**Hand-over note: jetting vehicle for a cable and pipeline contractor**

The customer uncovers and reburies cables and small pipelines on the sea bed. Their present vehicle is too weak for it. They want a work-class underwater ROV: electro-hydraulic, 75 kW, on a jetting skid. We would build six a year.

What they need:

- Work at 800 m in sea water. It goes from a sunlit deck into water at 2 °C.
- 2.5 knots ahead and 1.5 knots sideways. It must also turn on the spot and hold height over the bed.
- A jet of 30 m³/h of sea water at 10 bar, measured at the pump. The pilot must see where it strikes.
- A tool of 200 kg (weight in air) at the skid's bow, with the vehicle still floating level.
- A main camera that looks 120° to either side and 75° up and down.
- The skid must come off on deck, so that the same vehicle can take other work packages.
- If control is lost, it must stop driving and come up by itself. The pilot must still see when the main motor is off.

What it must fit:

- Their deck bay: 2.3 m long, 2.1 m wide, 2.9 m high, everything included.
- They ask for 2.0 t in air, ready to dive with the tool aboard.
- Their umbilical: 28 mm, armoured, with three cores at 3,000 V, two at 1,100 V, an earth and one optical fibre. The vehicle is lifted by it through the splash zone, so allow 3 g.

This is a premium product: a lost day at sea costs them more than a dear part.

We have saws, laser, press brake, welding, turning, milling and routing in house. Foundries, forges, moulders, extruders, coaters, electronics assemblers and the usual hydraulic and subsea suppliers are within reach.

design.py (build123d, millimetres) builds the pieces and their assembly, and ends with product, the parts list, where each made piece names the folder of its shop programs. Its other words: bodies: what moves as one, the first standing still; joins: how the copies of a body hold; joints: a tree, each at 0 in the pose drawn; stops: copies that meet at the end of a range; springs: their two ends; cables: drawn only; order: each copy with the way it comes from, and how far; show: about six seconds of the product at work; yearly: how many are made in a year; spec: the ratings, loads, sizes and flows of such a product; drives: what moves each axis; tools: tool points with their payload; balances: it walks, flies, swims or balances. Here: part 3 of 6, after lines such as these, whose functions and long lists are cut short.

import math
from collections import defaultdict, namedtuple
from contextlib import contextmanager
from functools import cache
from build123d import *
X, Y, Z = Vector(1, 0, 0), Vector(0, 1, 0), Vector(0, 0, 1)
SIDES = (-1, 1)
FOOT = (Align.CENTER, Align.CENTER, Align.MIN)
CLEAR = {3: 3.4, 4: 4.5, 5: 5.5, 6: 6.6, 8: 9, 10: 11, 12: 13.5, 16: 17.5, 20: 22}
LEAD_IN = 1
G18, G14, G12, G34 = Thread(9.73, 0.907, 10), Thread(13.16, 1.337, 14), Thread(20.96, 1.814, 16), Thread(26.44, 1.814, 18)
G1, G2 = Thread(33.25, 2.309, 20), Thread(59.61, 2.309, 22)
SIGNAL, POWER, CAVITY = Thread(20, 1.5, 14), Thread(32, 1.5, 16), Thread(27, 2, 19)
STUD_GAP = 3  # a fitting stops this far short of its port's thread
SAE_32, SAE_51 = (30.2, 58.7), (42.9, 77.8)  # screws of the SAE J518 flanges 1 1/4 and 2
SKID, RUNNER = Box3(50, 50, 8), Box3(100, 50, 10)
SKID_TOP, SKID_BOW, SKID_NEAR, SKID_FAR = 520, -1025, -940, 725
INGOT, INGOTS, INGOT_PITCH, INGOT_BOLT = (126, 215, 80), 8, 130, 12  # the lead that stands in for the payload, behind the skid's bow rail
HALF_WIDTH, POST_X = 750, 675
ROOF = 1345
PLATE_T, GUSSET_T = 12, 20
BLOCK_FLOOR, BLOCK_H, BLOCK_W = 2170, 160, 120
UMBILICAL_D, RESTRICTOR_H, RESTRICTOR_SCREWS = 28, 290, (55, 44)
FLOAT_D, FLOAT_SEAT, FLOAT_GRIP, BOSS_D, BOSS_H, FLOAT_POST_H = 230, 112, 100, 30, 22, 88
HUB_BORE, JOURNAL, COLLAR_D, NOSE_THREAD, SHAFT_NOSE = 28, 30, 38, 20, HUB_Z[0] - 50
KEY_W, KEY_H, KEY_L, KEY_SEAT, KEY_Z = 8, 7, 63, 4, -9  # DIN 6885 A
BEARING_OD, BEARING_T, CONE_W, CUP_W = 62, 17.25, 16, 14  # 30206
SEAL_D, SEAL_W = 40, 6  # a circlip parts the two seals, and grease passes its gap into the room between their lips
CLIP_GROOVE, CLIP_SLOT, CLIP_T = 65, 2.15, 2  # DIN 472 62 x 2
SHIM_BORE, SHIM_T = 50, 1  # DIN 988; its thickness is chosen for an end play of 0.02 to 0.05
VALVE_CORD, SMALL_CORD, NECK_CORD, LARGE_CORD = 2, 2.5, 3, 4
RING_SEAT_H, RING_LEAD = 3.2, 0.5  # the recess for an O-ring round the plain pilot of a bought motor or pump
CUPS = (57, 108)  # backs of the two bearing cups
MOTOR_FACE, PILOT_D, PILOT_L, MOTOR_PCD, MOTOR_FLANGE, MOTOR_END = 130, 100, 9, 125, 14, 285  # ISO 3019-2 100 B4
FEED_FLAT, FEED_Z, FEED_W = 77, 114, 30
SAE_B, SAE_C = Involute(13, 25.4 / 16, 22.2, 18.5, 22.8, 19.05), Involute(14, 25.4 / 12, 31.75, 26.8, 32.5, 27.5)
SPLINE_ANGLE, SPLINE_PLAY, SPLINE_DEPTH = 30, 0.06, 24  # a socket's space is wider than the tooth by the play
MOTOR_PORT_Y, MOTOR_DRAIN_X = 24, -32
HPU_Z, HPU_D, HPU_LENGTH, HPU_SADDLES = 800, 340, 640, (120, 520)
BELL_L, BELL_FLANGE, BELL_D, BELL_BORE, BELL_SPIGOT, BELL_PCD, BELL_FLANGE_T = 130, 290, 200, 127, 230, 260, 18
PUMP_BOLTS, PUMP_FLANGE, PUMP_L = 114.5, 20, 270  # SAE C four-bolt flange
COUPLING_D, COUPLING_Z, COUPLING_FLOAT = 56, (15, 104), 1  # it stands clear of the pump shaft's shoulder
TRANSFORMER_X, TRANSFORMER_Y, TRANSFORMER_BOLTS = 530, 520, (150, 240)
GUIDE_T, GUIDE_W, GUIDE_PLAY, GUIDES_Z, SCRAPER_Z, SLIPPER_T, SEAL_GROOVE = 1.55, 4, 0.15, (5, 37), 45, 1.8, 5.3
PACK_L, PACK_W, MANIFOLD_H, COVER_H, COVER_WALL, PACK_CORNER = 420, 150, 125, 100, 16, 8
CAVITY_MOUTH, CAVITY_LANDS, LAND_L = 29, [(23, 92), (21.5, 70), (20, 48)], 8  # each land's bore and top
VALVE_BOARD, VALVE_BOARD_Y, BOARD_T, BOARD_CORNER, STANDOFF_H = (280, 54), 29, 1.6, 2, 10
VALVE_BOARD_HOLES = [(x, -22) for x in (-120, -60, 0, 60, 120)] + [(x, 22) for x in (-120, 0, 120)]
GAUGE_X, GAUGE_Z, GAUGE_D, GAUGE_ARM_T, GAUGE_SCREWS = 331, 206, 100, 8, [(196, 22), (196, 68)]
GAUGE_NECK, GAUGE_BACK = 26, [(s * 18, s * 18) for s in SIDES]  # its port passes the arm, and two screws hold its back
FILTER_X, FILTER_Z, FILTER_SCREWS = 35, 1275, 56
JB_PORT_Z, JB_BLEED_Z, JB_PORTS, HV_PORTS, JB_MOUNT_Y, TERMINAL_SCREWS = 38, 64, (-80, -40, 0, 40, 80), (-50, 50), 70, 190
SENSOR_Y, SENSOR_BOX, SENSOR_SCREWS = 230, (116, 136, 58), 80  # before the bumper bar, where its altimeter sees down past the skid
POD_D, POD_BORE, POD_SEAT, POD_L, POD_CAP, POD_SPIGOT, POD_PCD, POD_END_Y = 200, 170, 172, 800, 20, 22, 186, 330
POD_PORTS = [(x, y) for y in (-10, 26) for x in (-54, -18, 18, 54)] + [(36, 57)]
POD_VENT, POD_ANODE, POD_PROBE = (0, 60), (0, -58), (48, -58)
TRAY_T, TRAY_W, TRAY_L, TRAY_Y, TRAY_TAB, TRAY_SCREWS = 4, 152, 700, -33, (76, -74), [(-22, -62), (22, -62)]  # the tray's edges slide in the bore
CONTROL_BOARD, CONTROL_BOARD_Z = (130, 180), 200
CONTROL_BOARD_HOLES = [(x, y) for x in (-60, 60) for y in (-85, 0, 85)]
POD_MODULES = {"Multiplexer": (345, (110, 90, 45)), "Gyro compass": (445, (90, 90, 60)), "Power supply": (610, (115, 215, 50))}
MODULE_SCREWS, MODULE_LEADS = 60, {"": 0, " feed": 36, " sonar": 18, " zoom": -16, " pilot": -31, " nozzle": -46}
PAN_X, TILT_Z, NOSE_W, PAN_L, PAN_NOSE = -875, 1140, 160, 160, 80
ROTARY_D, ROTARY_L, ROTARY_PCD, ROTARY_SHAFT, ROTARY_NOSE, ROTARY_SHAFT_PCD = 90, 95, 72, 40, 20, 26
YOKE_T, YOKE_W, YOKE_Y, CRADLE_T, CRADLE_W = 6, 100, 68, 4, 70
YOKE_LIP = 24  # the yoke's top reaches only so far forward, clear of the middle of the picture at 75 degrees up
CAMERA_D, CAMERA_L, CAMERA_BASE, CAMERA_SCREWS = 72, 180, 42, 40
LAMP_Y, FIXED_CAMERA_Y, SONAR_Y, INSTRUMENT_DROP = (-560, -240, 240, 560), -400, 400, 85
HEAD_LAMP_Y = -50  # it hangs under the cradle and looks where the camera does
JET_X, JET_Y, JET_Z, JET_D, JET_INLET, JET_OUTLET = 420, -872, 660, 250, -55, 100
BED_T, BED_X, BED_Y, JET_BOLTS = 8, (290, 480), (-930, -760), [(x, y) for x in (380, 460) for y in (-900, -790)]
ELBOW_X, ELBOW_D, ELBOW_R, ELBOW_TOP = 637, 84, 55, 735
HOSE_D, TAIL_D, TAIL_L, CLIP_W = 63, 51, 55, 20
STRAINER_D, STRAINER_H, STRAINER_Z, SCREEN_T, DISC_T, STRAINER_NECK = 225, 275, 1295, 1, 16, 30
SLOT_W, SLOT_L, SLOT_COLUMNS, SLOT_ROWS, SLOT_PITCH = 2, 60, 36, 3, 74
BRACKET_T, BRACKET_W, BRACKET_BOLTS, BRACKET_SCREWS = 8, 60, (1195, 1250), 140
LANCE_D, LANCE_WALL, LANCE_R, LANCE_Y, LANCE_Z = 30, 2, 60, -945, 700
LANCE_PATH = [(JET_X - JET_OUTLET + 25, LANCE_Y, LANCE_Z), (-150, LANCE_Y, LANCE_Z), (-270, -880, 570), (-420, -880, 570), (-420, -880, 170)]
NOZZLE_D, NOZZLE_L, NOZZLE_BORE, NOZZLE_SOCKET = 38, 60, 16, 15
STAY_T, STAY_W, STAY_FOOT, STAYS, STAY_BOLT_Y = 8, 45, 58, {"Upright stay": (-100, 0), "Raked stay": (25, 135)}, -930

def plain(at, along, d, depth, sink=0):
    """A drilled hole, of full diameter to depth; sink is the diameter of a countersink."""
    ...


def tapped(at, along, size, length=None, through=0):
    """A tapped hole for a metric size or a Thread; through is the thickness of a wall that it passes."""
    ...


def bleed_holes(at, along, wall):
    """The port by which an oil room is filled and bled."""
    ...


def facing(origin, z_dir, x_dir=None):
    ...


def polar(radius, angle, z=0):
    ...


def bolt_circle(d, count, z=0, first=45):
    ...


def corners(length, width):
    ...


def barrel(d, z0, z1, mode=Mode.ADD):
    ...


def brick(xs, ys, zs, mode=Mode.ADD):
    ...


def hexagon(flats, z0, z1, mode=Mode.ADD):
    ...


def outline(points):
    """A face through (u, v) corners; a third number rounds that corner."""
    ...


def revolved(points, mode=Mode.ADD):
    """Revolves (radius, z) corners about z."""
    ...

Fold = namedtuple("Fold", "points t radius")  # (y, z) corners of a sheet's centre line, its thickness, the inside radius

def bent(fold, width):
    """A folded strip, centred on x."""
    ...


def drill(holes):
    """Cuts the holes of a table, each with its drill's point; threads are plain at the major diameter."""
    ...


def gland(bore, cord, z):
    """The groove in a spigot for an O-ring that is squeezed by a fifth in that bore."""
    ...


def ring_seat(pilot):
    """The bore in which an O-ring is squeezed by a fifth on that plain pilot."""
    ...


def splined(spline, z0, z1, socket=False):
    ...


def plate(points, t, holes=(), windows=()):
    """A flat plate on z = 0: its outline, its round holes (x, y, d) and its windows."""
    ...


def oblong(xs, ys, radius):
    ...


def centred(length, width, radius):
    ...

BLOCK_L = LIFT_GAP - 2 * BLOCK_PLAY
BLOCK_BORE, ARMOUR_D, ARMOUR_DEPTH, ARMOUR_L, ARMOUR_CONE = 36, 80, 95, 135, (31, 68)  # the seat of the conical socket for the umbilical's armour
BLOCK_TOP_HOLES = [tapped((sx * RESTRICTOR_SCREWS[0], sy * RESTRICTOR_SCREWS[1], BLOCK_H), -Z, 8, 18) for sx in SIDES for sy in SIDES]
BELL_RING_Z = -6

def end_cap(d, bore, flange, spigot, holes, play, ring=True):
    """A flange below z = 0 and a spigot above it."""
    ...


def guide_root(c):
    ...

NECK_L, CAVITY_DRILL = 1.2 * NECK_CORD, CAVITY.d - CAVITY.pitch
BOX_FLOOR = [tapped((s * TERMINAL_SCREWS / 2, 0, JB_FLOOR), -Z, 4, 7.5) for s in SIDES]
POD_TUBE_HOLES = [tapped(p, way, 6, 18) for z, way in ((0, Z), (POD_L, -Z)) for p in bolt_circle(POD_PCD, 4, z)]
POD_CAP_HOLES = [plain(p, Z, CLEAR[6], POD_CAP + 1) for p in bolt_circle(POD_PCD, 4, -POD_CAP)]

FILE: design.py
POD_SOCKET_HOLES = [h for x, y in POD_PORTS for h in (tapped((x, y, -POD_CAP), Z, SIGNAL), plain((x, y, -POD_CAP), Z, 14, POD_CAP + POD_SPIGOT + 1))]
POD_TRAY_HOLES = [tapped((x, y, POD_SPIGOT), -Z, 6, 15) for x, y in TRAY_SCREWS]
POD_VENT_HOLES = [tapped((*POD_VENT, -POD_CAP), Z, G14), plain((*POD_VENT, -POD_CAP), Z, 5, POD_CAP + POD_SPIGOT + 1)]  # for the vacuum test, and to vent the pod before it is opened
POD_ANODE_HOLE, POD_PROBE_HOLE = tapped((*POD_ANODE, -POD_CAP), Z, 8, 14), tapped((*POD_PROBE, POD_SPIGOT), -Z, 6, 12)
POD_FACE_HOLES = POD_CAP_HOLES + POD_SOCKET_HOLES + POD_TRAY_HOLES + POD_VENT_HOLES + [POD_ANODE_HOLE, POD_PROBE_HOLE]
TRAY_TAPS = [tapped((x, TRAY_Y, CONTROL_BOARD_Z - y), -Y, 3, through=TRAY_T) for x, y in CONTROL_BOARD_HOLES]


@cache
def make_pod_tube():
    seat, bore, depth = POD_SEAT / 2, POD_BORE / 2, POD_SPIGOT + 3
    with BuildPart() as tube:
        revolved([(seat + LEAD_IN, 0), (POD_D / 2, 0), (POD_D / 2, POD_L), (seat + LEAD_IN, POD_L), (seat, POD_L - 3), (seat, POD_L - depth), (bore, POD_L - depth - 2), (bore, depth + 2), (seat, depth), (seat, 3)])
        drill(POD_TUBE_HOLES)
    return tube.part


@cache
def make_pod_blank_cap():
    return end_cap(POD_D, POD_SEAT, POD_CAP, POD_SPIGOT, POD_CAP_HOLES, 0.06)


@cache
def make_pod_connector_cap():
    return end_cap(POD_D, POD_SEAT, POD_CAP, POD_SPIGOT, POD_FACE_HOLES, 0.06)


TRAY_FOLD = Fold([(TRAY_Y - TRAY_T / 2, POD_SPIGOT + TRAY_L), (TRAY_Y - TRAY_T / 2, POD_SPIGOT + TRAY_T / 2), (TRAY_TAB[1], POD_SPIGOT + TRAY_T / 2)], TRAY_T, 5)


@cache
def make_pod_tray():
    t, neck = TRAY_T, POD_SPIGOT + 30
    with BuildPart() as tray:
        bent(TRAY_FOLD, TRAY_W)
        for s in SIDES:
            brick((s * TRAY_TAB[0] / 2, s * TRAY_W), (-POD_D, 0), (0, neck), Mode.SUBTRACT)
        drill([plain((x, y, POD_SPIGOT), Z, CLEAR[6], t + 1) for x, y in TRAY_SCREWS])
        drill([plain((s * MODULE_SCREWS / 2, TRAY_Y, z), -Y, CLEAR[4], t + 1) for z, _ in POD_MODULES.values() for s in SIDES])
        drill(TRAY_TAPS)
    return tray.part


BOARD_HOLE = 3.2


@cache
def make_control_board():
    return plate(centred(*CONTROL_BOARD, BOARD_CORNER), BOARD_T, [(x, y, BOARD_HOLE) for x, y in CONTROL_BOARD_HOLES])


@cache
def make_valve_board():
    return plate(centred(*VALVE_BOARD, BOARD_CORNER), BOARD_T, [(x, y, BOARD_HOLE) for x, y in VALVE_BOARD_HOLES])


# ---------------------------------------------------------------- camera head: origin where pan and tilt axes cross

YOKE_TOP = ROOF + PLATE_T - PAN_NOSE - TILT_Z
CRADLE_FACE = YOKE_Y - ROTARY_NOSE
YOKE_FOLD = Fold([(-ROTARY_SHAFT * 0.75, YOKE_TOP - YOKE_T / 2), (YOKE_Y - YOKE_T / 2, YOKE_TOP - YOKE_T / 2), (YOKE_Y - YOKE_T / 2, -YOKE_W / 2)], YOKE_T, 9)
CRADLE_FOLD = Fold([(HEAD_LAMP_Y - 20, -CAMERA_BASE - CRADLE_T / 2), (CRADLE_FACE - CRADLE_T / 2, -CAMERA_BASE - CRADLE_T / 2), (CRADLE_FACE - CRADLE_T / 2, 25)], CRADLE_T, 5)


@cache
def make_pan_yoke():
    t = YOKE_T
    with BuildPart() as yoke:
        bent(YOKE_FOLD, YOKE_W)
        fillet(yoke.edges().filter_by(Axis.Y).group_by(Axis.Z)[0] + yoke.edges().filter_by(Axis.Z).group_by(Axis.Y)[0], 20)
        notch = outline([(-YOKE_W, -YOKE_W), (-YOKE_LIP, -YOKE_W), (-YOKE_LIP, YOKE_Y - 20, 8), (-YOKE_W, YOKE_Y - 20)])
        extrude(Plane.XY.offset(YOKE_TOP - 2 * t) * notch, amount=3 * t, dir=Z, mode=Mode.SUBTRACT)
        drill([plain(p, -Z, CLEAR[5], t + 1) for p in bolt_circle(ROTARY_SHAFT_PCD, 4, YOKE_TOP)])
        drill([plain((0, YOKE_Y, 0), -Y, ROTARY_SHAFT + 4, t + 1)] + [plain((p.X, YOKE_Y, p.Y), -Y, CLEAR[6], t + 1) for p in bolt_circle(ROTARY_PCD, 4)])
    return yoke.part


@cache
def make_camera_cradle():
    t = CRADLE_T
    with BuildPart() as cradle:
        bent(CRADLE_FOLD, CRADLE_W)
        fillet(cradle.edges().filter_by(Axis.Y).group_by(Axis.Z)[-1] + cradle.edges().filter_by(Axis.Z).group_by(Axis.Y)[0], 10)
        drill([plain((p.X, CRADLE_FACE, p.Y), -Y, CLEAR[5], t + 1) for p in bolt_circle(ROTARY_SHAFT_PCD, 4)])
        drill([plain((s * CAMERA_SCREWS / 2, y, -CAMERA_BASE), -Z, CLEAR[6], t + 1) for s in SIDES for y in (0, HEAD_LAMP_Y)])
    return cradle.part


# ---------------------------------------------------------------- suction strainer and jetting lance

DISC_D = STRAINER_D - 2 * SCREEN_T - 0.4
SCREEN_ANGLES = (60, 180, 300)
SCREEN_SEAM, SCREEN_SCREWS = 0.5, (DISC_T / 2, STRAINER_H - DISC_T / 2)
SLOT_LEVELS = [STRAINER_H / 2 + SLOT_PITCH * (k - (SLOT_ROWS - 1) / 2) for k in range(SLOT_ROWS)]
DISC_HOLES = [tapped(polar(DISC_D / 2, a, DISC_T / 2), -polar(1, a), 5, 14) for a in SCREEN_ANGLES]
STRAINER_BRACKET_HOLES = [tapped((0, s * BRACKET_SCREWS / 2, 0), Z, 8, through=DISC_T) for s in SIDES]
TAIL_BORE = 42


@cache
def make_strainer_screen():
    with BuildPart() as screen:
        barrel(STRAINER_D, 0, STRAINER_H)
        barrel(STRAINER_D - 2 * SCREEN_T, 0, STRAINER_H, Mode.SUBTRACT)
        brick((0, STRAINER_D), (-SCREEN_SEAM / 2, SCREEN_SEAM / 2), (0, STRAINER_H), Mode.SUBTRACT)
        with Locations(*[(0, 0, z) for z in SLOT_LEVELS]):
            with PolarLocations(STRAINER_D / 2, SLOT_COLUMNS, 180 / SLOT_COLUMNS):
                Box(6 * SCREEN_T, SLOT_W, SLOT_L, mode=Mode.SUBTRACT)
        drill([plain(polar(STRAINER_D / 2, a, z), -polar(1, a), CLEAR[5], 3 * SCREEN_T) for a in SCREEN_ANGLES for z in SCREEN_SCREWS])
    return screen.part


@cache
def make_strainer_lid():
    with BuildPart() as lid:
        Cylinder(DISC_D / 2, DISC_T, align=FOOT)
        chamfer(lid.edges().filter_by(GeomType.CIRCLE), LEAD_IN)
        drill(DISC_HOLES)
    return lid.part


@cache
def make_strainer_base():
    end, c = -STRAINER_NECK - TAIL_L, LEAD_IN
    with BuildPart() as base:
        revolved([(TAIL_BORE / 2, end), (TAIL_D / 2 - 1.5, end), (TAIL_D / 2, end + 5), (TAIL_D / 2, -STRAINER_NECK), (HOSE_D / 2, -STRAINER_NECK), (HOSE_D / 2, 0), (DISC_D / 2, 0),
                  (DISC_D / 2, DISC_T - c), (DISC_D / 2 - c, DISC_T), (TAIL_BORE / 2 + 4, DISC_T), (TAIL_BORE / 2, DISC_T - 4)])
        drill(DISC_HOLES + STRAINER_BRACKET_HOLES)
    return base.part


BRACKET_POST, BRACKET_TOE = -HALF_WIDTH - JET_Y, BRACKET_SCREWS / 2 + 18
BRACKET_FOLD = Fold([(-BRACKET_TOE, -BRACKET_T / 2), (BRACKET_POST - BRACKET_T / 2, -BRACKET_T / 2), (BRACKET_POST - BRACKET_T / 2, BRACKET_BOLTS[0] - 20 - STRAINER_Z)], BRACKET_T, 12)


@cache
def make_strainer_bracket():
    t, post, toe = BRACKET_T, BRACKET_POST, BRACKET_TOE
    with BuildPart() as bracket:
        bent(BRACKET_FOLD, HOSE_D + 30)
        for s in SIDES:
            brick((s * BRACKET_W / 2, s * STRAINER_D), (toe, 2 * post), (-STRAINER_H, 1), Mode.SUBTRACT)
        drill([plain((0, 0, 0), -Z, HOSE_D + 2, t + 1)] + [plain(h.at, -Z, CLEAR[8], t + 1) for h in STRAINER_BRACKET_HOLES])
        drill([plain((0, post, z - STRAINER_Z), -Y, CLEAR[8], t + 1) for z in BRACKET_BOLTS])
    return bracket.part


def rounded_path(points, radius):
    """Straights and bends through the points: (start, end) or (start, middle, end)."""
    points, parts = [Vector(p) for p in points], []
    last = points[0]
    for before, corner, after in zip(points, points[1:], points[2:]):
        u, v = (corner - before).normalized(), (after - corner).normalized()
        half = math.radians(u.get_angle(v)) / 2
        start, end = corner - u * radius * math.tan(half), corner + v * radius * math.tan(half)
        parts += [(last, start), (start, corner + (v - u).normalized() * radius * (1 / math.cos(half) - 1), end)]
        last = end
    return [*parts, (last, points[-1])]


def piped(points, radius, d, bore):
    with BuildPart() as pipe:
        with BuildLine() as path:
            for part in rounded_path(points, radius):
                Line(*part) if len(part) == 2 else ThreePointArc(*part)
        with BuildSketch(Plane(points[0], z_dir=Vector(points[1]) - Vector(points[0]))):
            Circle(d / 2)
            Circle(bore / 2, mode=Mode.SUBTRACT)
        sweep(path=path.line)
    return pipe.part


@cache
def make_jetting_lance():
    return piped(LANCE_PATH, LANCE_R, LANCE_D, LANCE_D - 2 * LANCE_WALL)


@cache
def make_jet_nozzle():
    socket, top = LANCE_D / 2 + 0.1, NOZZLE_SOCKET
    with BuildPart() as nozzle:
        revolved([(socket, top), (NOZZLE_D / 2, top), (NOZZLE_D / 2, -10), (NOZZLE_BORE / 2 + 4, top - NOZZLE_L), (NOZZLE_BORE / 2, top - NOZZLE_L), (NOZZLE_BORE / 2, -20), (LANCE_D / 2 - LANCE_WALL, 0), (socket, 0)])
    return nozzle.part


STAY_TOP = LANCE_Z - SKID_TOP + 8
STAY_FOLD = Fold([(STAY_FOOT - STAY_T, STAY_T / 2), (-STAY_T / 2, STAY_T / 2), (-STAY_T / 2, STAY_TOP)], STAY_T, 12)


def stay(rake):
    """A foot on z = 0 and a leg that is welded to the lance's side, leaning aft by rake."""
    t, top, knee = STAY_T, STAY_TOP, 40
    with BuildPart() as leg:
        bent(STAY_FOLD, 2 * rake + STAY_W)
        half = STAY_W / 2
        side_view = [(-half, -1), (half, -1), (half, knee), (half + rake, top), (rake - half, top), (-half, knee)] if rake else [(-half, -1), (half, -1), (half, top), (-half, top)]
        extrude(Plane.XZ * outline(side_view), amount=2 * STAY_FOOT, both=True, mode=Mode.INTERSECT)
        drill([plain((0, STAY_BOLT_Y - LANCE_Y + LANCE_D / 2, t), -Z, CLEAR[8], t + 1)])
    return leg.part


@cache
def make_upright_stay():
    return stay(STAYS["Upright stay"][1])


@cache
def make_raked_stay():
    return stay(STAYS["Raked stay"][1])


# ---------------------------------------------------------------- bought parts

SOCKET_HEAD = {3: 5.5, 4: 7, 5: 8.5, 6: 10, 8: 13, 10: 16, 12: 18, 20: 30}
KEY = {3: 2.5, 4: 3, 5: 4, 6: 5, 8: 6, 10: 8, 12: 10, 20: 17}
FLATS = {6: 10, 8: 13, 10: 16, 12: 18, 16: 24, 20: 30}
HEX_HEAD = {8: 5.3, 10: 6.4, 12: 7.5, 16: 10, 20: 12.5}
NYLOC = {6: (5.2, 7), 8: (6.8, 9.2), 10: (8.4, 11.4), 12: (10.8, 14.4), 16: (14.8, 19.6), 20: (18, 24)}
WASHER_T, LID_WASHER_T, ROD_WASHER_T, TRUNNION_WASHER_T, BONDED_SEAL_T = 3, 1.6, 2.5, 4, 1


@cache
def make_cap_screw(d, length):  # ISO 4762
    with BuildPart() as screw:
        barrel(d, -length, 0)
        barrel(SOCKET_HEAD[d], 0, d)
        hexagon(KEY[d], d / 2, d, Mode.SUBTRACT)
    return screw.part

@cache
def make_button_screw(d, length):  # ISO 7380
    with BuildPart() as screw:
        revolved([(0, -length), (d / 2, -length), (d / 2, 0), (0.88 * d, 0), (0.88 * d, 0.15 * d), (0.45 * d, 0.55 * d), (0, 0.55 * d)])
        hexagon(KEY[d] - 1, 0.15 * d, d, Mode.SUBTRACT)
    return screw.part


@cache
def make_countersunk_screw(d, length):  # ISO 10642
    with BuildPart() as screw:
        revolved([(0, -length), (d / 2, -length), (d / 2, -0.62 * d), (1.12 * d, 0), (0, 0)])
        hexagon(KEY[d] - 1, -0.4 * d, 0, Mode.SUBTRACT)
    return screw.part


@cache
def make_set_screw(d, length):  # ISO 4026
    with BuildPart() as screw:
        barrel(d, -length, 0)
        hexagon(d / 2, -d / 2, 0, Mode.SUBTRACT)
    return screw.part


@cache
def make_bolt(d, length):  # ISO 4017
    with BuildPart() as bolt:
        barrel(d, -length, 0)
        hexagon(FLATS[d], 0, HEX_HEAD[d])
    return bolt.part


@cache
def make_tie_rod(d, length):
    with BuildPart() as rod:
        barrel(d, -length, 0)
    return rod.part


@cache
def make_lock_nut(d):  # ISO 7040
    with BuildPart() as nut:
        hexagon(FLATS[d], 0, NYLOC[d][0])
        barrel(0.9 * FLATS[d], *NYLOC[d])
        barrel(d, 0, NYLOC[d][1], Mode.SUBTRACT)
    return nut.part


def ring(outside, bore, height):
    with BuildPart() as part:
        barrel(outside, 0, height)
        barrel(bore, 0, height, Mode.SUBTRACT)
    return part.part


@cache
def make_washer():  # ISO 7089 M20
    return ring(37, 21, WASHER_T)


@cache
def make_foam_washer():  # ISO 7093 M16
    return ring(50, 17, WASHER_T)


@cache
def make_bonded_seal():  # M8
    return ring(14, 8.7, BONDED_SEAL_T)


@cache
def make_rod_washer():  # ISO 7093 M10
    return ring(30, 10.5, ROD_WASHER_T)


@cache
def make_trunnion_washer():  # ISO 7093 M20
    return ring(60, 21, TRUNNION_WASHER_T)


@cache
def make_lid_washer():  # ISO 7089 M6
    return ring(12, 6.4, LID_WASHER_T)


TOOTHED_WASHER_T, LUG_T, LUG_L, LUG_D = 0.7, 2, 26, 8


@cache
def make_toothed_washer():  # DIN 6797 A M6, pressed flat
    with BuildPart() as washer:
        add(ring(11, 6.4, TOOTHED_WASHER_T))
        with PolarLocations(5.5, 8):
            Box(2.4, 1.2, 2, mode=Mode.SUBTRACT)
    return washer.part


@cache
def make_earth_lug():
    with BuildPart() as lug:
        barrel(12, 0, LUG_T)
        brick((0, LUG_L / 2), (-3, 3), (0, LUG_T))
        with Locations(facing((0, 0, LUG_D / 2 + LUG_T / 4), X)):
            barrel(LUG_D, 10, LUG_L)
        barrel(6.4, 0, LUG_T, Mode.SUBTRACT)
    return lug.part


@cache
def make_guide_ring(c):
    """A strip with a gap between its ends."""
    with BuildPart() as band:
        add(Pos(0, 0, -GUIDE_W / 2) * ring(guide_root(c) + 2 * GUIDE_T, guide_root(c), GUIDE_W))
        brick((0, c.bore), (-2, 2), (-GUIDE_W, GUIDE_W), Mode.SUBTRACT)
    return band.part


@cache
def make_slipper_seal(c):
    with BuildPart() as slipper:
        add(Pos(0, 0, -0.55 * LARGE_CORD) * ring(c.bore, c.bore - 2 * SLIPPER_T, 1.1 * LARGE_CORD))
    return slipper.part


@cache
def make_scraper_ring(c):
    """Its lip faces the sea; a straight cut lets the water behind it."""
    root, lip, half = guide_root(c) / 2, c.bore / 2, GUIDE_W / 2
    with BuildPart() as scraper:
        revolved([(root, -half), (root + 1.2, -half), (root + 1.2, 0), (lip, half), (lip - 1, half), (root, 0)])
        brick((-c.bore, 0), (-0.25, 0.25), (-GUIDE_W, GUIDE_W), Mode.SUBTRACT)
    return scraper.part


@cache
def make_bearing_shim():  # DIN 988
    return ring(BEARING_OD - 0.2, SHIM_BORE, SHIM_T)


@cache
def make_circlip():  # DIN 472, as it sits in its groove
    outer, width, lug, gap = CLIP_GROOVE / 2, 5.5, 7.3, 8
    with BuildPart() as clip:
        with BuildSketch():
            Circle(outer)
            with Locations((0, -0.2 * width)):
                Circle(outer - 0.8 * width, mode=Mode.SUBTRACT)
            with Locations((0, -outer)):
                Rectangle(gap + 12, 2 * lug)
            Circle(outer, mode=Mode.INTERSECT)
            Rectangle(gap, 2 * outer, align=(Align.CENTER, Align.MAX), mode=Mode.SUBTRACT)
            with Locations(*[(s * (gap / 2 + 3), 4.5 - outer) for s in SIDES]):
                Circle(1.25, mode=Mode.SUBTRACT)
        extrude(amount=CLIP_T)
    return clip.part


BLEED_PLUG_L = 8


@cache
def make_bleed_plug():  # DIN 906 R1/8
    with BuildPart() as plug:
        barrel(G18.d, -BLEED_PLUG_L, 0)
        hexagon(5, -BLEED_PLUG_L / 2, 0, Mode.SUBTRACT)
    return plug.part


@cache
def make_o_ring(bore, cord):
    with BuildPart() as seal:
        Torus((bore + cord) / 2, cord / 2)
    return seal.part


@cache
def make_standoff():
    with BuildPart() as post:
        hexagon(5.5, 0, STANDOFF_H)
        barrel(3, -6, 0)
        barrel(3, STANDOFF_H - 7, STANDOFF_H, Mode.SUBTRACT)
    return post.part


@cache
def make_key():
    with BuildPart() as key:
        with BuildSketch():
            SlotOverall(KEY_L, KEY_W)
        extrude(amount=KEY_H)
    return key.part


RACEWAY = (24.8, 28.2)  # the cup's raceway at its back and at its face


@cache
def make_bearing_cup():
    with BuildPart() as cup:
        revolved([(RACEWAY[0], 0), (BEARING_OD / 2, 0, 1), (BEARING_OD / 2, CUP_W), (RACEWAY[1], CUP_W)])
    return cup.part


@cache
def make_bearing_cone():
    """The inner ring, with its rollers and cage as one body."""
    front, rise = BEARING_T - CONE_W, (RACEWAY[1] - RACEWAY[0]) / CUP_W
    with BuildPart() as cone:
        revolved([(JOURNAL / 2, front), (20, front), (20, 3), (RACEWAY[0] + 3 * rise - 0.04, 3), (RACEWAY[1] - 0.04, CUP_W), (23, CUP_W + 1), (23, BEARING_T), (JOURNAL / 2, BEARING_T, 1)])
    return cone.part


@cache
def make_shaft_seal():
    r, big = SEAL_D / 2, BEARING_OD / 2
    with BuildPart() as seal:
        revolved([(r + 1.5, 0), (big, 0), (big, SEAL_W), (big - 3, SEAL_W), (big - 3, 2), (r + 3, 2), (r + 3, SEAL_W - 0.5), (r + 1.5, SEAL_W - 0.5), (r, SEAL_W - 1.6), (r, SEAL_W - 2.4)])
    return seal.part


def motor_flange(z0, z1):
    """The square flange of ISO 3019-2 100 B4."""
    extrude(Plane.XY.offset(z0) * outline(centred(114, 114, 13)), amount=z1 - z0, dir=Z)


MOTOR_PORTS = [tapped((0, s * MOTOR_PORT_Y, MOTOR_END), -Z, G12) for s in SIDES] + [tapped((MOTOR_DRAIN_X, 0, MOTOR_END), -Z, G14)]


def journal(d, z0, z1, collar, play=0.0, mode=Mode.ADD):
    """A unit's shaft with the collar that its own bearing locates; with play, the room for it in the case."""
    barrel(d + 2 * play, z0 - play, z1 + play, mode)
    barrel(d + 12 + 2 * play, collar - 6 - play, collar + 6 + play, mode)


UNIT_ROOM = {"play": 0.05, "mode": Mode.SUBTRACT}
MOTOR_JOURNAL = (30, CUPS[1] + 4, MOTOR_FACE + 50, MOTOR_FACE + 10)
HPU_JOURNAL, PUMP_JOURNAL = (55, -150, COUPLING_Z[0], -60), (45, COUPLING_Z[1] + COUPLING_FLOAT, BELL_L + 90, BELL_L + 30)
JET_JOURNAL, ROTARY_JOURNAL = (36, 30, CUPS[1], 72), (ROTARY_SHAFT, -ROTARY_NOSE, 60, 40)


@cache
def make_hydraulic_motor():
    back = MOTOR_FACE + MOTOR_FLANGE
    with BuildPart() as case:
        motor_flange(MOTOR_FACE, back)
        barrel(PILOT_D - 0.06, MOTOR_FACE - PILOT_L, MOTOR_FACE)
        revolved([(0, back), (44, back), (44, back + 14), (52, back + 30, 10), (52, MOTOR_END - 48), (50, MOTOR_END - 48), (50, MOTOR_END - 45), (53, MOTOR_END - 45), (53, MOTOR_END, 5), (0, MOTOR_END)])
        journal(*MOTOR_JOURNAL, **UNIT_ROOM)
        drill([plain(p, Z, CLEAR[10], MOTOR_FLANGE + 1) for p in bolt_circle(MOTOR_PCD, 4, MOTOR_FACE)] + MOTOR_PORTS)
    return case.part


@cache
def make_hydraulic_motor_shaft():
    with BuildPart() as shaft:
        splined(SAE_B, CUPS[1] - SPLINE_DEPTH + 2, CUPS[1] + 4)
        journal(*MOTOR_JOURNAL)
    return shaft.part


HPU_BOX = (-330, HPU_D / 2 + 45)  # middle and top of the terminal box
HPU_HOLES = [tapped(p, -Z, 12, 26) for p in bolt_circle(BELL_PCD, 6, 0, 0)] + [tapped((0, HPU_BOX[1], HPU_BOX[0]), -Y, POWER), tapped((0, HPU_BOX[1], HPU_BOX[0] + 60), -Y, G18)]


@cache
def make_electric_motor():
    r = HPU_D / 2
    with BuildPart() as case:
        revolved([(0, 0), (r + 6, 0, 4), (r + 6, -45), (r, -45), (r, 65 - HPU_LENGTH), (r + 6, 65 - HPU_LENGTH), (r + 6, 25 - HPU_LENGTH, 8), (70, 20 - HPU_LENGTH), (65, -HPU_LENGTH, 6), (0, -HPU_LENGTH)])
        extrude(Plane.XZ.offset(-HPU_BOX[1]) * outline(oblong((-70, 70), (HPU_BOX[0] - 70, HPU_BOX[0] + 90), 15)), amount=80, dir=-Y)
        barrel(BELL_SPIGOT, 2 * BELL_RING_Z - 1, 0, Mode.SUBTRACT)
        journal(*HPU_JOURNAL, **UNIT_ROOM)
        drill(HPU_HOLES)
    return case.part


@cache
def make_electric_motor_shaft():
    with BuildPart() as shaft:
        journal(*HPU_JOURNAL)
        splined(SAE_C, COUPLING_Z[0], sum(COUPLING_Z) / 2 - 2)
    return shaft.part


PUMP_END, PUMP_TOP, PUMP_SIDE, REGULATOR_W = BELL_L + PUMP_L, 105, 75, 50
PUMP_MOUTH = PUMP_END - 65  # the inlet is on top, the outlet to port
PUMP_PORTS = [tapped((0, PUMP_TOP, PUMP_END - z), -Y, size) for z, size in ((145, G34), (182, G12))]
PUMP_PILOT = [tapped((-REGULATOR_W / 2, -113, PUMP_END - 135), X, G14)]  # the regulator's port X: open to the tank, it lets the pump start and idle at 21 bar
PUMP_INLET = [tapped((x, PUMP_TOP, PUMP_MOUTH + z), -Y, 12, 24) for x, z in corners(*SAE_51)]
PUMP_OUTLET = [tapped((PUMP_SIDE, y, PUMP_MOUTH + z), -X, 10, 24) for y, z in corners(*SAE_32)]


@cache
def make_main_pump():
    with BuildPart() as case:
        extrude(Plane.XY.offset(BELL_L) * outline(centred(146, 146, 16)), amount=PUMP_FLANGE, dir=Z)
        barrel(BELL_BORE - 0.06, BELL_L - 13, BELL_L)
        barrel(124, BELL_L, BELL_L + 60)
        revolved([(0, BELL_L + 55), (69, BELL_L + 55, 6), (69, PUMP_END, 10), (0, PUMP_END)])
        extrude(Plane.XY.offset(BELL_L + 70) * outline(oblong((-42, 42), (-90, PUMP_TOP), 12)), amount=PUMP_L - 72, dir=Z)
        brick((-REGULATOR_W / 2, REGULATOR_W / 2), (-135, -80), (BELL_L + 90, PUMP_END - 90))  # pressure regulator
        brick((0, PUMP_SIDE), (-42, 42), (PUMP_MOUTH - 45, PUMP_MOUTH + 45))
        drill([plain((0, PUMP_TOP, PUMP_MOUTH), -Y, 50, 40), plain((PUMP_SIDE, 0, PUMP_MOUTH), -X, 32, 30)] + PUMP_INLET + PUMP_OUTLET)
        journal(*PUMP_JOURNAL, **UNIT_ROOM)
        drill([plain((x, y, BELL_L), Z, CLEAR[12], PUMP_FLANGE + 1) for x, y in corners(PUMP_BOLTS, PUMP_BOLTS)] + PUMP_PORTS + PUMP_PILOT)
    return case.part


@cache
def make_main_pump_shaft():
    with BuildPart() as shaft:
        splined(SAE_C, sum(COUPLING_Z) / 2 + 2, PUMP_JOURNAL[1])
        journal(*PUMP_JOURNAL)
    return shaft.part


# The jetting pump has the thruster's z; x is up and y to starboard.
JET_OUTLET_AT = (LANCE_Z - JET_Z, LANCE_Y - JET_Y)
JET_FOOT, JET_FOOT_T = SKID_TOP + BED_T - JET_Z, 12
JET_HOLES = [tapped(p, -Z, 10, 20) for p in bolt_circle(MOTOR_PCD, 4, MOTOR_FACE, 0)]
JET_FOOT_HOLES = [tapped((JET_FOOT, y - JET_Y, JET_X - x), X, 10, through=JET_FOOT_T) for x, y in JET_BOLTS]
# The room round the spline is filled with compensated oil from below and bled above, as in a thruster, so that neither shaft seal bears the depth
JET_FLANGE, JET_ROOM = 114, 36
JET_FEED_HOLES, JET_BLEED_HOLES = (bleed_holes(polar(JET_FLANGE / 2, angle, FEED_Z), -polar(1, angle), (JET_FLANGE - JET_ROOM) / 2) for angle in (135, 45))


@cache
def make_jetting_pump():
    r = JET_D / 2
    with BuildPart() as case:
        revolved([(0, JET_INLET), (62, JET_INLET, 3), (62, JET_INLET + 18), (45, JET_INLET + 18), (45, -18, 6), (r - 12, -6), (r - 12, 0), (r, 0, 4), (r, 14), (r - 6, 14), (r - 6, 58, 20), (48, 62, 6), (48, MOTOR_FACE - 20), (0, MOTOR_FACE - 20)])
        with BuildSketch(Plane.XY.offset(MOTOR_FACE - 25)):
            RectangleRounded(JET_FLANGE, JET_FLANGE, 13, rotation=45)
        extrude(amount=25)
        brick((JET_FOOT, JET_FOOT + JET_FOOT_T + 14), (-44, 96), (JET_X - BED_X[1] + 5, 55))
        with Locations(JET_OUTLET_AT):
            barrel(42, 40, JET_OUTLET - 18)
            hexagon(41, JET_OUTLET - 18, JET_OUTLET)
            barrel(LANCE_D + 0.2, JET_OUTLET - 25.5, JET_OUTLET, Mode.SUBTRACT)
            barrel(LANCE_D - 2 * LANCE_WALL, 20, JET_OUTLET, Mode.SUBTRACT)
        barrel(JET_D - 36, 6, 40, Mode.SUBTRACT)
        barrel(50, JET_INLET, 10, Mode.SUBTRACT)
        barrel(G2.d, JET_INLET, JET_INLET + G2.length, Mode.SUBTRACT)
        journal(*JET_JOURNAL, **UNIT_ROOM)
        barrel(JET_ROOM, CUPS[1], MOTOR_FACE, Mode.SUBTRACT)
        barrel(PILOT_D, MOTOR_FACE - PILOT_L - 0.5, MOTOR_FACE, Mode.SUBTRACT)
        barrel(ring_seat(PILOT_D), MOTOR_FACE - RING_SEAT_H, MOTOR_FACE, Mode.SUBTRACT)
        drill(JET_HOLES + JET_FOOT_HOLES + JET_FEED_HOLES + JET_BLEED_HOLES)
    return case.part


@cache
def make_jetting_pump_impeller():
    with BuildPart() as rotor:
        journal(*JET_JOURNAL)
        barrel(36, 14, 32)
        barrel(190, 32, 39)
        with Locations((0, 0, 21)), PolarLocations(58, 6):
            Box(72, 5, 24, rotation=(0, 0, 35))
        splined(SAE_B, CUPS[1] - SPLINE_DEPTH, CUPS[1], socket=True)
    return rotor.part


ELBOW_REACH, ELBOW_RISE = ELBOW_X - JET_X + JET_INLET, ELBOW_TOP - JET_Z


@cache
def make_suction_elbow():
    """z from the pump's inlet outward, x up."""
    with BuildPart() as elbow:
        add(piped([(0, 0, 0), (0, 0, ELBOW_REACH), (ELBOW_RISE, 0, ELBOW_REACH)], ELBOW_R, ELBOW_D, TAIL_BORE))
        add(Pos(0, 0, 4) * ring(ELBOW_D + 22, TAIL_BORE, 30))
        add(Pos(0, 0, STUD_GAP - G2.length) * ring(G2.d, TAIL_BORE, G2.length))
        add(facing((ELBOW_RISE - 16, 0, ELBOW_REACH), X) * ring(ELBOW_D + 6, TAIL_BORE, 16))
        add(facing((ELBOW_RISE, 0, ELBOW_REACH), X) * ring(TAIL_D, TAIL_BORE, TAIL_L))
    return elbow.part


HOSE_TOP = STRAINER_Z - STRAINER_NECK


@cache
def make_suction_hose():
    shift, length, straight = POST_X - ELBOW_X, HOSE_TOP - ELBOW_TOP, TAIL_L + 45
    return piped([(0, 0, 0), (0, 0, straight), (shift, 0, length - straight), (shift, 0, length)], 600, HOSE_D, TAIL_D)


@cache
def make_hose_clip():
    with BuildPart() as clip:
        barrel(HOSE_D + 2, 0, CLIP_W)
        brick((HOSE_D / 2, HOSE_D / 2 + 11), (-14, 14), (3, CLIP_W - 3))
        barrel(HOSE_D - 0.4, 0, CLIP_W, Mode.SUBTRACT)
    return clip.part


@cache
def make_float():
    with BuildPart() as ball:
        Sphere(FLOAT_D / 2)
        barrel(BOSS_D + 10, -FLOAT_D, 12 - FLOAT_SEAT, Mode.SUBTRACT)
        barrel(CLEAR[12], -FLOAT_D, 0, Mode.SUBTRACT)
        barrel(22, 12 - FLOAT_SEAT + FLOAT_GRIP, FLOAT_D, Mode.SUBTRACT)
    return ball.part


@cache
def make_bend_restrictor():
    with BuildPart() as boot:
        extrude(outline(centred(BLOCK_L - 4, BLOCK_W - 4, 12)), amount=14, dir=Z)
        revolved([(0, 14), (56, 14), (56, 120, 200), (26, RESTRICTOR_H), (0, RESTRICTOR_H)])
        barrel(UMBILICAL_D + 2, 0, RESTRICTOR_H, Mode.SUBTRACT)
        drill([plain((h.at.X, h.at.Y, 0), Z, CLEAR[8], 15) for h in BLOCK_TOP_HOLES])
    return boot.part


@cache
def make_armour_socket():
    r, top, foot = ARMOUR_D / 2 - 0.15, ARMOUR_DEPTH, ARMOUR_DEPTH - ARMOUR_L
    with BuildPart() as socket:
        revolved([(ARMOUR_CONE[1] / 2, foot), (r, foot), (r, top - LEAD_IN), (r - LEAD_IN, top), (ARMOUR_CONE[0] / 2, top)])
    return socket.part


@cache
def make_armour_potting():
    """The armour's wires, splayed and cast in resin: the pull wedges this cone into the socket, and the cores pass free through its middle."""
    top, foot = ARMOUR_DEPTH, ARMOUR_DEPTH - ARMOUR_L
    with BuildPart() as cone:
        revolved([(UMBILICAL_D / 2, foot), (ARMOUR_CONE[1] / 2, foot), (ARMOUR_CONE[0] / 2, top), (UMBILICAL_D / 2, top)])
    return cone.part


POD_ANODE_H = 20


@cache
def make_pod_anode():
    return ring(50, CLEAR[8], POD_ANODE_H)


ANODE, LEAD = (200, 60, 35), (250, 80, 60)


def bolt_on_block(size):
    with BuildPart() as block:
        extrude(outline(centred(*size[:2], 10)), amount=size[2], dir=Z, taper=5)
        with Locations((0, 0, size[2])):
            CounterBoreHole(CLEAR[10] / 2, 13, 10, size[2])
    return block.part


@cache
def make_anode():
    return bolt_on_block(ANODE)


@cache
def make_trim_weight():
    return bolt_on_block(LEAD)


INGOT_HOLES = [tapped((s * INGOT_PITCH / 4, (INGOT[1] - SKID.h) / 2, 0), Z, INGOT_BOLT, 30) for s in SIDES]


@cache
def make_payload_lead():
    with BuildPart() as ingot:
        extrude(outline(centred(*INGOT[:2], 10)), amount=INGOT[2], dir=Z, taper=1)
        drill(INGOT_HOLES)
    return ingot.part


# Crimped hose ends: port thread, spanner size, hose diameter, bore, length, height of an elbow's arm
HoseEnd = namedtuple("HoseEnd", "thread flats hose bore length rise")
HOSE_ENDS = {"DN4": HoseEnd(G18, 14, 8, 4, 32, 24), "DN4 reducing": HoseEnd(G14, 19, 8, 4, 34, 26), "DN6": HoseEnd(G14, 19, 13, 6, 42, 30),
             "DN6 reducing": HoseEnd(G12, 27, 13, 6, 46, 32), "DN12": HoseEnd(G12, 27, 20, 11, 56, 40), "DN19": HoseEnd(G34, 32, 27, 17, 66, 48),
             "DN25": HoseEnd(G1, 41, 36, 23, 80, 54), "DN31": HoseEnd(G1, 46, 44, 27, 92, 62)}


def stud(thread, flats, height=9):
    barrel(thread.d, STUD_GAP - thread.length, 0)
    hexagon(flats, 0, height)


@cache
def make_hose_end(size):
    end = HOSE_ENDS[size]
    with BuildPart() as fitting:
        stud(end.thread, end.flats)
        barrel(end.hose, 9, 15)
        barrel(end.hose + 5, 15, end.length)
        barrel(end.bore, -end.thread.length, end.length, Mode.SUBTRACT)
    return fitting.part


@cache
def make_hose_elbow(size):
    end = HOSE_ENDS[size]
    with BuildPart() as fitting:
        stud(end.thread, end.flats)
        add(piped([(0, 0, 8), (0, 0, end.rise), (0.9 * end.hose, 0, end.rise)], 0.7 * end.hose, 0.8 * end.hose, end.bore + 0.5))
        add(facing((0.8 * end.hose, 0, end.rise), X) * ring(end.hose + 5, end.bore, end.length - 0.8 * end.hose))
        barrel(end.bore, -end.thread.length, 9, Mode.SUBTRACT)
    return fitting.part


SUCTION_D, FLANGE_T, FLANGE_END_L = 63, 18, 105


@cache
def make_flange_end():
    with BuildPart() as fitting:
        extrude(outline(centred(84, 102, 14)), amount=FLANGE_T, dir=Z)
        barrel(58, FLANGE_T, FLANGE_END_L)
        barrel(SUCTION_D + 6, FLANGE_T + 18, FLANGE_END_L)
        barrel(48, 0, FLANGE_END_L, Mode.SUBTRACT)
        drill([plain((x, y, 0), Z, CLEAR[12], FLANGE_T) for x, y in corners(*SAE_51)])
    return fitting.part


@cache
def make_screw_plug():  # DIN 908 G1/4
    with BuildPart() as plug:
        barrel(G14.d, STUD_GAP - G14.length, 0)
        barrel(18, 0, 3)
        hexagon(6, -4, 3, Mode.SUBTRACT)
    return plug.part


@cache
def make_vent_valve():
    with BuildPart() as valve:
        stud(G14, 19, 20)
        barrel(16, 20, 30)
        barrel(6, 24, 30, Mode.SUBTRACT)
    return valve.part


@cache
def make_fill_coupling():
    with BuildPart() as nipple:
        stud(G14, 19, 14)
        barrel(14, 14, 20)
        barrel(18, 20, 36)  # its cap
    return nipple.part


PROBE_H, PROBE_ARM = 50, 18


@cache
def make_bus_sensor():
    """A sensor on a G1/4 stud; the bus comes in at one arm of its moulded head and goes on from the other."""
    with BuildPart() as sensor:
        stud(G14, 22)
        barrel(22, 9, PROBE_H + 9)
        with Locations(facing((0, 0, PROBE_H), X)):
            barrel(12, -PROBE_ARM, PROBE_ARM)
    return sensor.part


WATER_PROBE_L = 16


@cache
def make_water_probe():
    with BuildPart() as probe:
        barrel(6, -10, 0)
        hexagon(10, 0, WATER_PROBE_L)
    return probe.part


BLANKS = {"G14": (G14, 19), "G12": (G12, 27), "G1": (G1, 41)}


@cache
def make_port_plug(size):
    thread, flats = BLANKS[size]
    with BuildPart() as plug:
        stud(thread, flats, 12)
        barrel(0.75 * flats, 12, 22)
    return plug.part


# Wet-mate connectors: port thread, spanner size, thread of the locking sleeve, length with the plug on; each voltage has a shell of its own, so that no plug fits another's socket
Connector = namedtuple("Connector", "thread flats sleeve length rating")
CONNECTORS = {"signal": Connector(SIGNAL, 27, 22, 70, "16 pins 300 V 15 A"), "fibre": Connector(SIGNAL, 27, 20, 70, "one optical fibre"), "video": Connector(SIGNAL, 27, 18, 70, "75 ohm coax and 6 pins 3 A"),
              "mains": Connector(SIGNAL, 30, 26, 70, "2 poles and earth 300 V 15 A"), "instrument": Connector(POWER, 41, 32, 84, "2 poles and earth 1.2 kV 10 A"),
              "power": Connector(POWER, 41, 36, 84, "3 phases and earth 3.3 kV 40 A"), "umbilical": Connector(POWER, 46, 40, 84, "3 phases 3.3 kV 40 A, 2 poles 1.2 kV 10 A, earth and fibre")}


@cache
def make_socket(size):
    c = CONNECTORS[size]
    with BuildPart() as socket:
        stud(c.thread, c.flats, 8)
        barrel(c.sleeve, 8, 26)
        barrel(c.sleeve - 8, 16, 26, Mode.SUBTRACT)
        brick((c.sleeve / 2 - 6, c.sleeve / 2 - 2), (-1.5, 1.5), (16, 26))  # polarising key
    return socket.part


@cache
def make_plug(size):
    c = CONNECTORS[size]
    r = c.sleeve / 2
    with BuildPart() as plug:
        revolved([(r, 10), (r + 4, 10), (r + 4, 42, 3), (r - 1, 42), (r - 3, c.length), (0, c.length), (0, 26), (r, 26)])
    return plug.part


VALVE_H = 84


@cache
def make_servo_valve():
    """A four-way cartridge: tank at its nose, then A, pressure and B in the waists between its sealed lands."""
    with BuildPart() as valve:
        stud(CAVITY, 32, 10)
        gland(CAVITY_MOUTH, NECK_CORD, -NECK_L / 2)
        for d, top in CAVITY_LANDS:
            land = top - MANIFOLD_H
            barrel(d - 5, land, 0)
            barrel(d - 0.06, land - LAND_L, land)
            gland(d, VALVE_CORD, land - LAND_L / 2)
        barrel(16, 10, VALVE_H)
        for z in (13, 46):  # the two coils
            barrel(34, z, z + 30)
    return valve.part


RELIEF_BLOCK = (80, 90, 70)  # it lies on the pump's outlet flange, x upward
RELIEF_PORTS = [tapped((s * RELIEF_BLOCK[0] / 2, 0, RELIEF_BLOCK[2] / 2), -s * X, G1) for s in (1, -1)] + [tapped((0, 0, RELIEF_BLOCK[2]), -Z, G14)]


@cache
def make_relief_valve():
    with BuildPart() as valve:
        Box(*RELIEF_BLOCK, align=FOOT)
        with Locations(facing((0, -RELIEF_BLOCK[1] / 2, RELIEF_BLOCK[2] / 2), -Y)):
            barrel(36, 0, 22)
            barrel(16, 22, 40)  # the locked adjuster
        drill([plain((x, y, 0), Z, CLEAR[10], RELIEF_BLOCK[2] + 1) for x, y in corners(*SAE_32)] + [plain((0, 0, 0), Z, 32, 6)] + RELIEF_PORTS)
    return valve.part


FILTER_HEAD, RETURN_HEAD = (90, 80, 84), (110, 110, 100)
FILTER_BACK = [tapped((s * FILTER_SCREWS / 2, 0, 0), Z, 8, 16) for s in SIDES]
FILTER_PORTS = [tapped((s * FILTER_HEAD[0] / 2, 0, FILTER_HEAD[2] / 2 + 6), -s * X, G1) for s in SIDES]
RETURN_INLET = [tapped((-RETURN_HEAD[0] / 2, 0, RETURN_HEAD[2] / 2), X, G1)]
RETURN_OUTLET = [tapped((x, y, RETURN_HEAD[2]), -Z, 12, 24) for x, y in corners(*SAE_51)]


def filter_body(head, bowl, length, holes):
    with BuildPart() as unit:
        Box(*head, align=FOOT)
        with Locations(facing((0, 0, head[2] / 2 + 2), -Y)):
            barrel(bowl, 0, length)
            hexagon(30, length, length + 15)
        drill(FILTER_BACK + holes)
    return unit.part


@cache
def make_filter():
    return filter_body(FILTER_HEAD, 76, 230, FILTER_PORTS)


@cache
def make_return_filter():
    return filter_body(RETURN_HEAD, 92, 200, RETURN_INLET + RETURN_OUTLET + [plain((0, 0, RETURN_HEAD[2]), -Z, 50, 15)])


TRANSFORMER_BOX, TRANSFORMER_FOOT = (220, 200, 210), 12
TRANSFORMER_PORTS = [tapped((TRANSFORMER_BOX[0] / 2, y, 150), -X, size) for y, size in ((-50, POWER), (20, SIGNAL))]


@cache
def make_transformer():
    length, width, height = TRANSFORMER_BOX
    with BuildPart() as tank:
        extrude(outline(centred(length, TRANSFORMER_BOLTS[1] + 40, 15)), amount=TRANSFORMER_FOOT, dir=Z)
        extrude(outline(centred(length, width, 20)), amount=height, dir=Z)
        extrude(Plane.XY.offset(height - 16) * outline(centred(length + 16, width + 16, 28)), amount=16, dir=Z)
        drill([plain((x, y, 0), Z, CLEAR[10], TRANSFORMER_FOOT + 1) for x, y in corners(*TRANSFORMER_BOLTS)] + TRANSFORMER_PORTS)
    return tank.part


TERMINAL_W, TERMINAL_H, TERMINAL_FOOT, TERMINAL_ENTRY = 44, 40, 6, 14


def terminal_rail(ways):
    pitch = (TERMINAL_SCREWS - 20) / ways
    with BuildPart() as rail:
        Box(TERMINAL_SCREWS + 14, 35, TERMINAL_FOOT, align=FOOT)
        with GridLocations(pitch, 0, ways, 1):
            Box(pitch - 0.8, TERMINAL_W, TERMINAL_H, align=FOOT)
        drill([plain((h.at.X, 0, 0), Z, CLEAR[4], TERMINAL_FOOT + 1) for h in BOX_FLOOR])
    return rail.part


@cache
def make_signal_terminals():
    return terminal_rail(25)


@cache
def make_power_terminals():
    return terminal_rail(7)


SENSOR_HOLES = [tapped((s * SENSOR_SCREWS / 2, 0, 0), Z, 10, 18) for s in SIDES]


@cache
def make_depth_sensor():
    with BuildPart() as unit:
        extrude(outline(centred(*SENSOR_BOX[:2], 8)), amount=SENSOR_BOX[2], dir=Z)
        fillet(unit.edges().group_by(Axis.Z)[-1], 4)
        with Locations(facing((0, SENSOR_BOX[1] / 2, SENSOR_BOX[2] / 2), Y)):
            barrel(18, 0, 25)
        with Locations(facing((0, -SENSOR_BOX[1] / 2, SENSOR_BOX[2] / 2), -Y)):
            barrel(46, 0, 12)  # the altimeter's face
        drill(SENSOR_HOLES)
    return unit.part


MODULE_HOLES = [tapped((s * MODULE_SCREWS / 2, 0, 0), Z, 4, 10) for s in SIDES]


def pod_module(name):
    size = POD_MODULES[name][1]
    with BuildPart() as unit:
        extrude(outline(centred(*size[:2], 4)), amount=size[2], dir=Z)
        drill(MODULE_HOLES)
    return unit.part


@cache
def make_multiplexer():
    return pod_module("Multiplexer")


@cache
def make_gyro_compass():
    return pod_module("Gyro compass")


@cache
def make_power_supply():
    return pod_module("Power supply")


GAUGE_T, GAUGE_BOSS = 38, 16
GAUGE_HOLES = [tapped((0, 0, 0), Z, G14)] + [tapped((x, y, GAUGE_BOSS), Z, 5, 11) for x, y in GAUGE_BACK]


@cache
def make_gauge():
    top = GAUGE_BOSS + GAUGE_T
    with BuildPart() as case:
        barrel(GAUGE_NECK, 0, GAUGE_BOSS)
        revolved([(0, GAUGE_BOSS), (GAUGE_D / 2 - 3, GAUGE_BOSS), (GAUGE_D / 2 - 3, top - 12), (GAUGE_D / 2, top - 12), (GAUGE_D / 2, top, 3), (GAUGE_D / 2 - 6, top), (GAUGE_D / 2 - 6, top - 6), (0, top - 6)])
        barrel(8, top - 6, top - 4)
        barrel(12, top - 4, top - 1)
        with Locations(Rot(0, 0, 120)):
            brick((-12, 36), (-1.5, 1.5), (top - 2.5, top - 1.5))
        drill(GAUGE_HOLES)
    return case.part


@cache
def make_gauge_dial():
    top = GAUGE_BOSS + GAUGE_T - 4
    with BuildPart() as dial:
        barrel(GAUGE_D - 12, top - 2, top)
        barrel(8, top - 2, top, Mode.SUBTRACT)
        with Locations((0, 0, top)), PolarLocations(GAUGE_D / 2 - 13, 9, -45, 270, endpoint=True):
            Box(8, 1, 1, mode=Mode.SUBTRACT)
    return dial.part


ROTARY_PAD, ROTARY_TAIL, SHAFT_FLAT = ROTARY_D / 2 + 5, ROTARY_D / 2 + 18, ROTARY_SHAFT / 2 - 3
ROTARY_SCREWS = [tapped(p, Z, 6, 16) for p in bolt_circle(ROTARY_PCD, 4)]
# The pan actuator passes the head's oil and signals through its shaft: its upper two ports lead to the two in the shaft, its upper two tails to the glands there.
PAN_PORTS, PAN_TAILS, PAN_OUTLETS = [tapped((ROTARY_PAD, 0, z), -X, G14) for z in (32, 70, 104, 138)], (70, 104, 138), (-28, -52)
ROTARY_PORTS = PAN_PORTS[:2]
PAN_SHAFT_PORTS = [tapped((0, -SHAFT_FLAT, z), Y, G14) for z in PAN_OUTLETS]


def shaft_holes(nose):
    return [tapped(p, Z, 5, 14) for p in bolt_circle(ROTARY_SHAFT_PCD, 4, -nose)]


def actuator_case(length, ports, tails):
    with BuildPart() as case:
        Cylinder(ROTARY_D / 2, length, align=FOOT)
        fillet(case.edges().sort_by(Axis.Z)[-1], 5)
        brick((0, ROTARY_PAD), (-14, 14), (14, length - 8))
        with Locations(*[facing((-ROTARY_TAIL, 0, z), X) for z in tails]):
            barrel(14, 0, 25)
        journal(*ROTARY_JOURNAL, **UNIT_ROOM)
        drill(ROTARY_SCREWS + ports)
    return case.part


@cache
def make_rotary_actuator():
    return actuator_case(ROTARY_L, ROTARY_PORTS, PAN_TAILS[:1])


@cache
def make_rotary_actuator_shaft():
    with BuildPart() as shaft:
        journal(*ROTARY_JOURNAL)
        drill(shaft_holes(ROTARY_NOSE))
    return shaft.part


@cache
def make_pan_actuator():
    return actuator_case(PAN_L, PAN_PORTS, PAN_TAILS)


@cache
def make_pan_actuator_shaft():
    with BuildPart() as shaft:
        journal(ROTARY_SHAFT, -PAN_NOSE, *ROTARY_JOURNAL[2:])
        brick((-ROTARY_SHAFT, ROTARY_SHAFT), (-ROTARY_SHAFT, -SHAFT_FLAT), (PAN_OUTLETS[1] - 13, PAN_OUTLETS[0] + 13), Mode.SUBTRACT)
        drill(shaft_holes(PAN_NOSE) + PAN_SHAFT_PORTS)
    return shaft.part


def instrument(d, length):
    """A pressure housing along z with its window's recess at the top."""
    revolved([(0, -length / 2), (d / 2 - 3, -length / 2, 5), (d / 2 - 3, length / 2 - 22), (d / 2, length / 2 - 22), (d / 2, length / 2, 2), (WINDOW_D / 2 - 2, length / 2), (WINDOW_D / 2 - 2, length / 2 - 2), (WINDOW_D / 2, length / 2 - 2),
              (WINDOW_D / 2, length / 2 - WINDOW_T - 2), (0, length / 2 - WINDOW_T - 2)])


WINDOW_D, WINDOW_T, LAMP_L, TAIL = 54, 8, 80, 16
CAMERA_HOLES = [tapped((-CAMERA_BASE, 0, s * CAMERA_SCREWS / 2), X, 6, 14) for s in SIDES]
LUG_HOLES = [tapped((INSTRUMENT_DROP, 0, 0), -Z, 10, through=16)]


def hanging_lug():
    """Rises along x behind the light bar, whose back is at z = 0."""
    brick((0, INSTRUMENT_DROP + 18), (-16, 16), (-16, 0))
    drill(LUG_HOLES)


CAMERA_TAILS, BAR_TAILS = (0, -60), (-LAMP_L / 4, 5)  # the supply's tail, then a camera's outlet for its lamp


def cable_tails(stations):
    with Locations(*[facing((0, 0, z), -Y) for z in stations]):
        barrel(14, 0, CAMERA_D / 2 + TAIL)


def footed_instrument(length, stations):
    """It looks along z, and its foot is at -x."""
    with BuildPart() as unit:
        instrument(CAMERA_D, length)
        brick((-CAMERA_BASE, 0), (-14, 14), (-CAMERA_SCREWS / 2 - 8, CAMERA_SCREWS / 2 + 8))
        cable_tails(stations)
        drill(CAMERA_HOLES)
    return unit.part


def bar_instrument(stations):
    with BuildPart() as unit:
        instrument(CAMERA_D, LAMP_L)
        cable_tails(stations)
        hanging_lug()
    return unit.part


@cache
def make_zoom_camera():
    return footed_instrument(CAMERA_L, CAMERA_TAILS)


@cache
def make_head_lamp():
    return footed_instrument(LAMP_L, BAR_TAILS[:1])


@cache
def make_lamp():
    return bar_instrument(BAR_TAILS[:1])


@cache
def make_pilot_camera():
    return bar_instrument(BAR_TAILS[:1])


@cache
def make_nozzle_camera():
    return bar_instrument(BAR_TAILS)
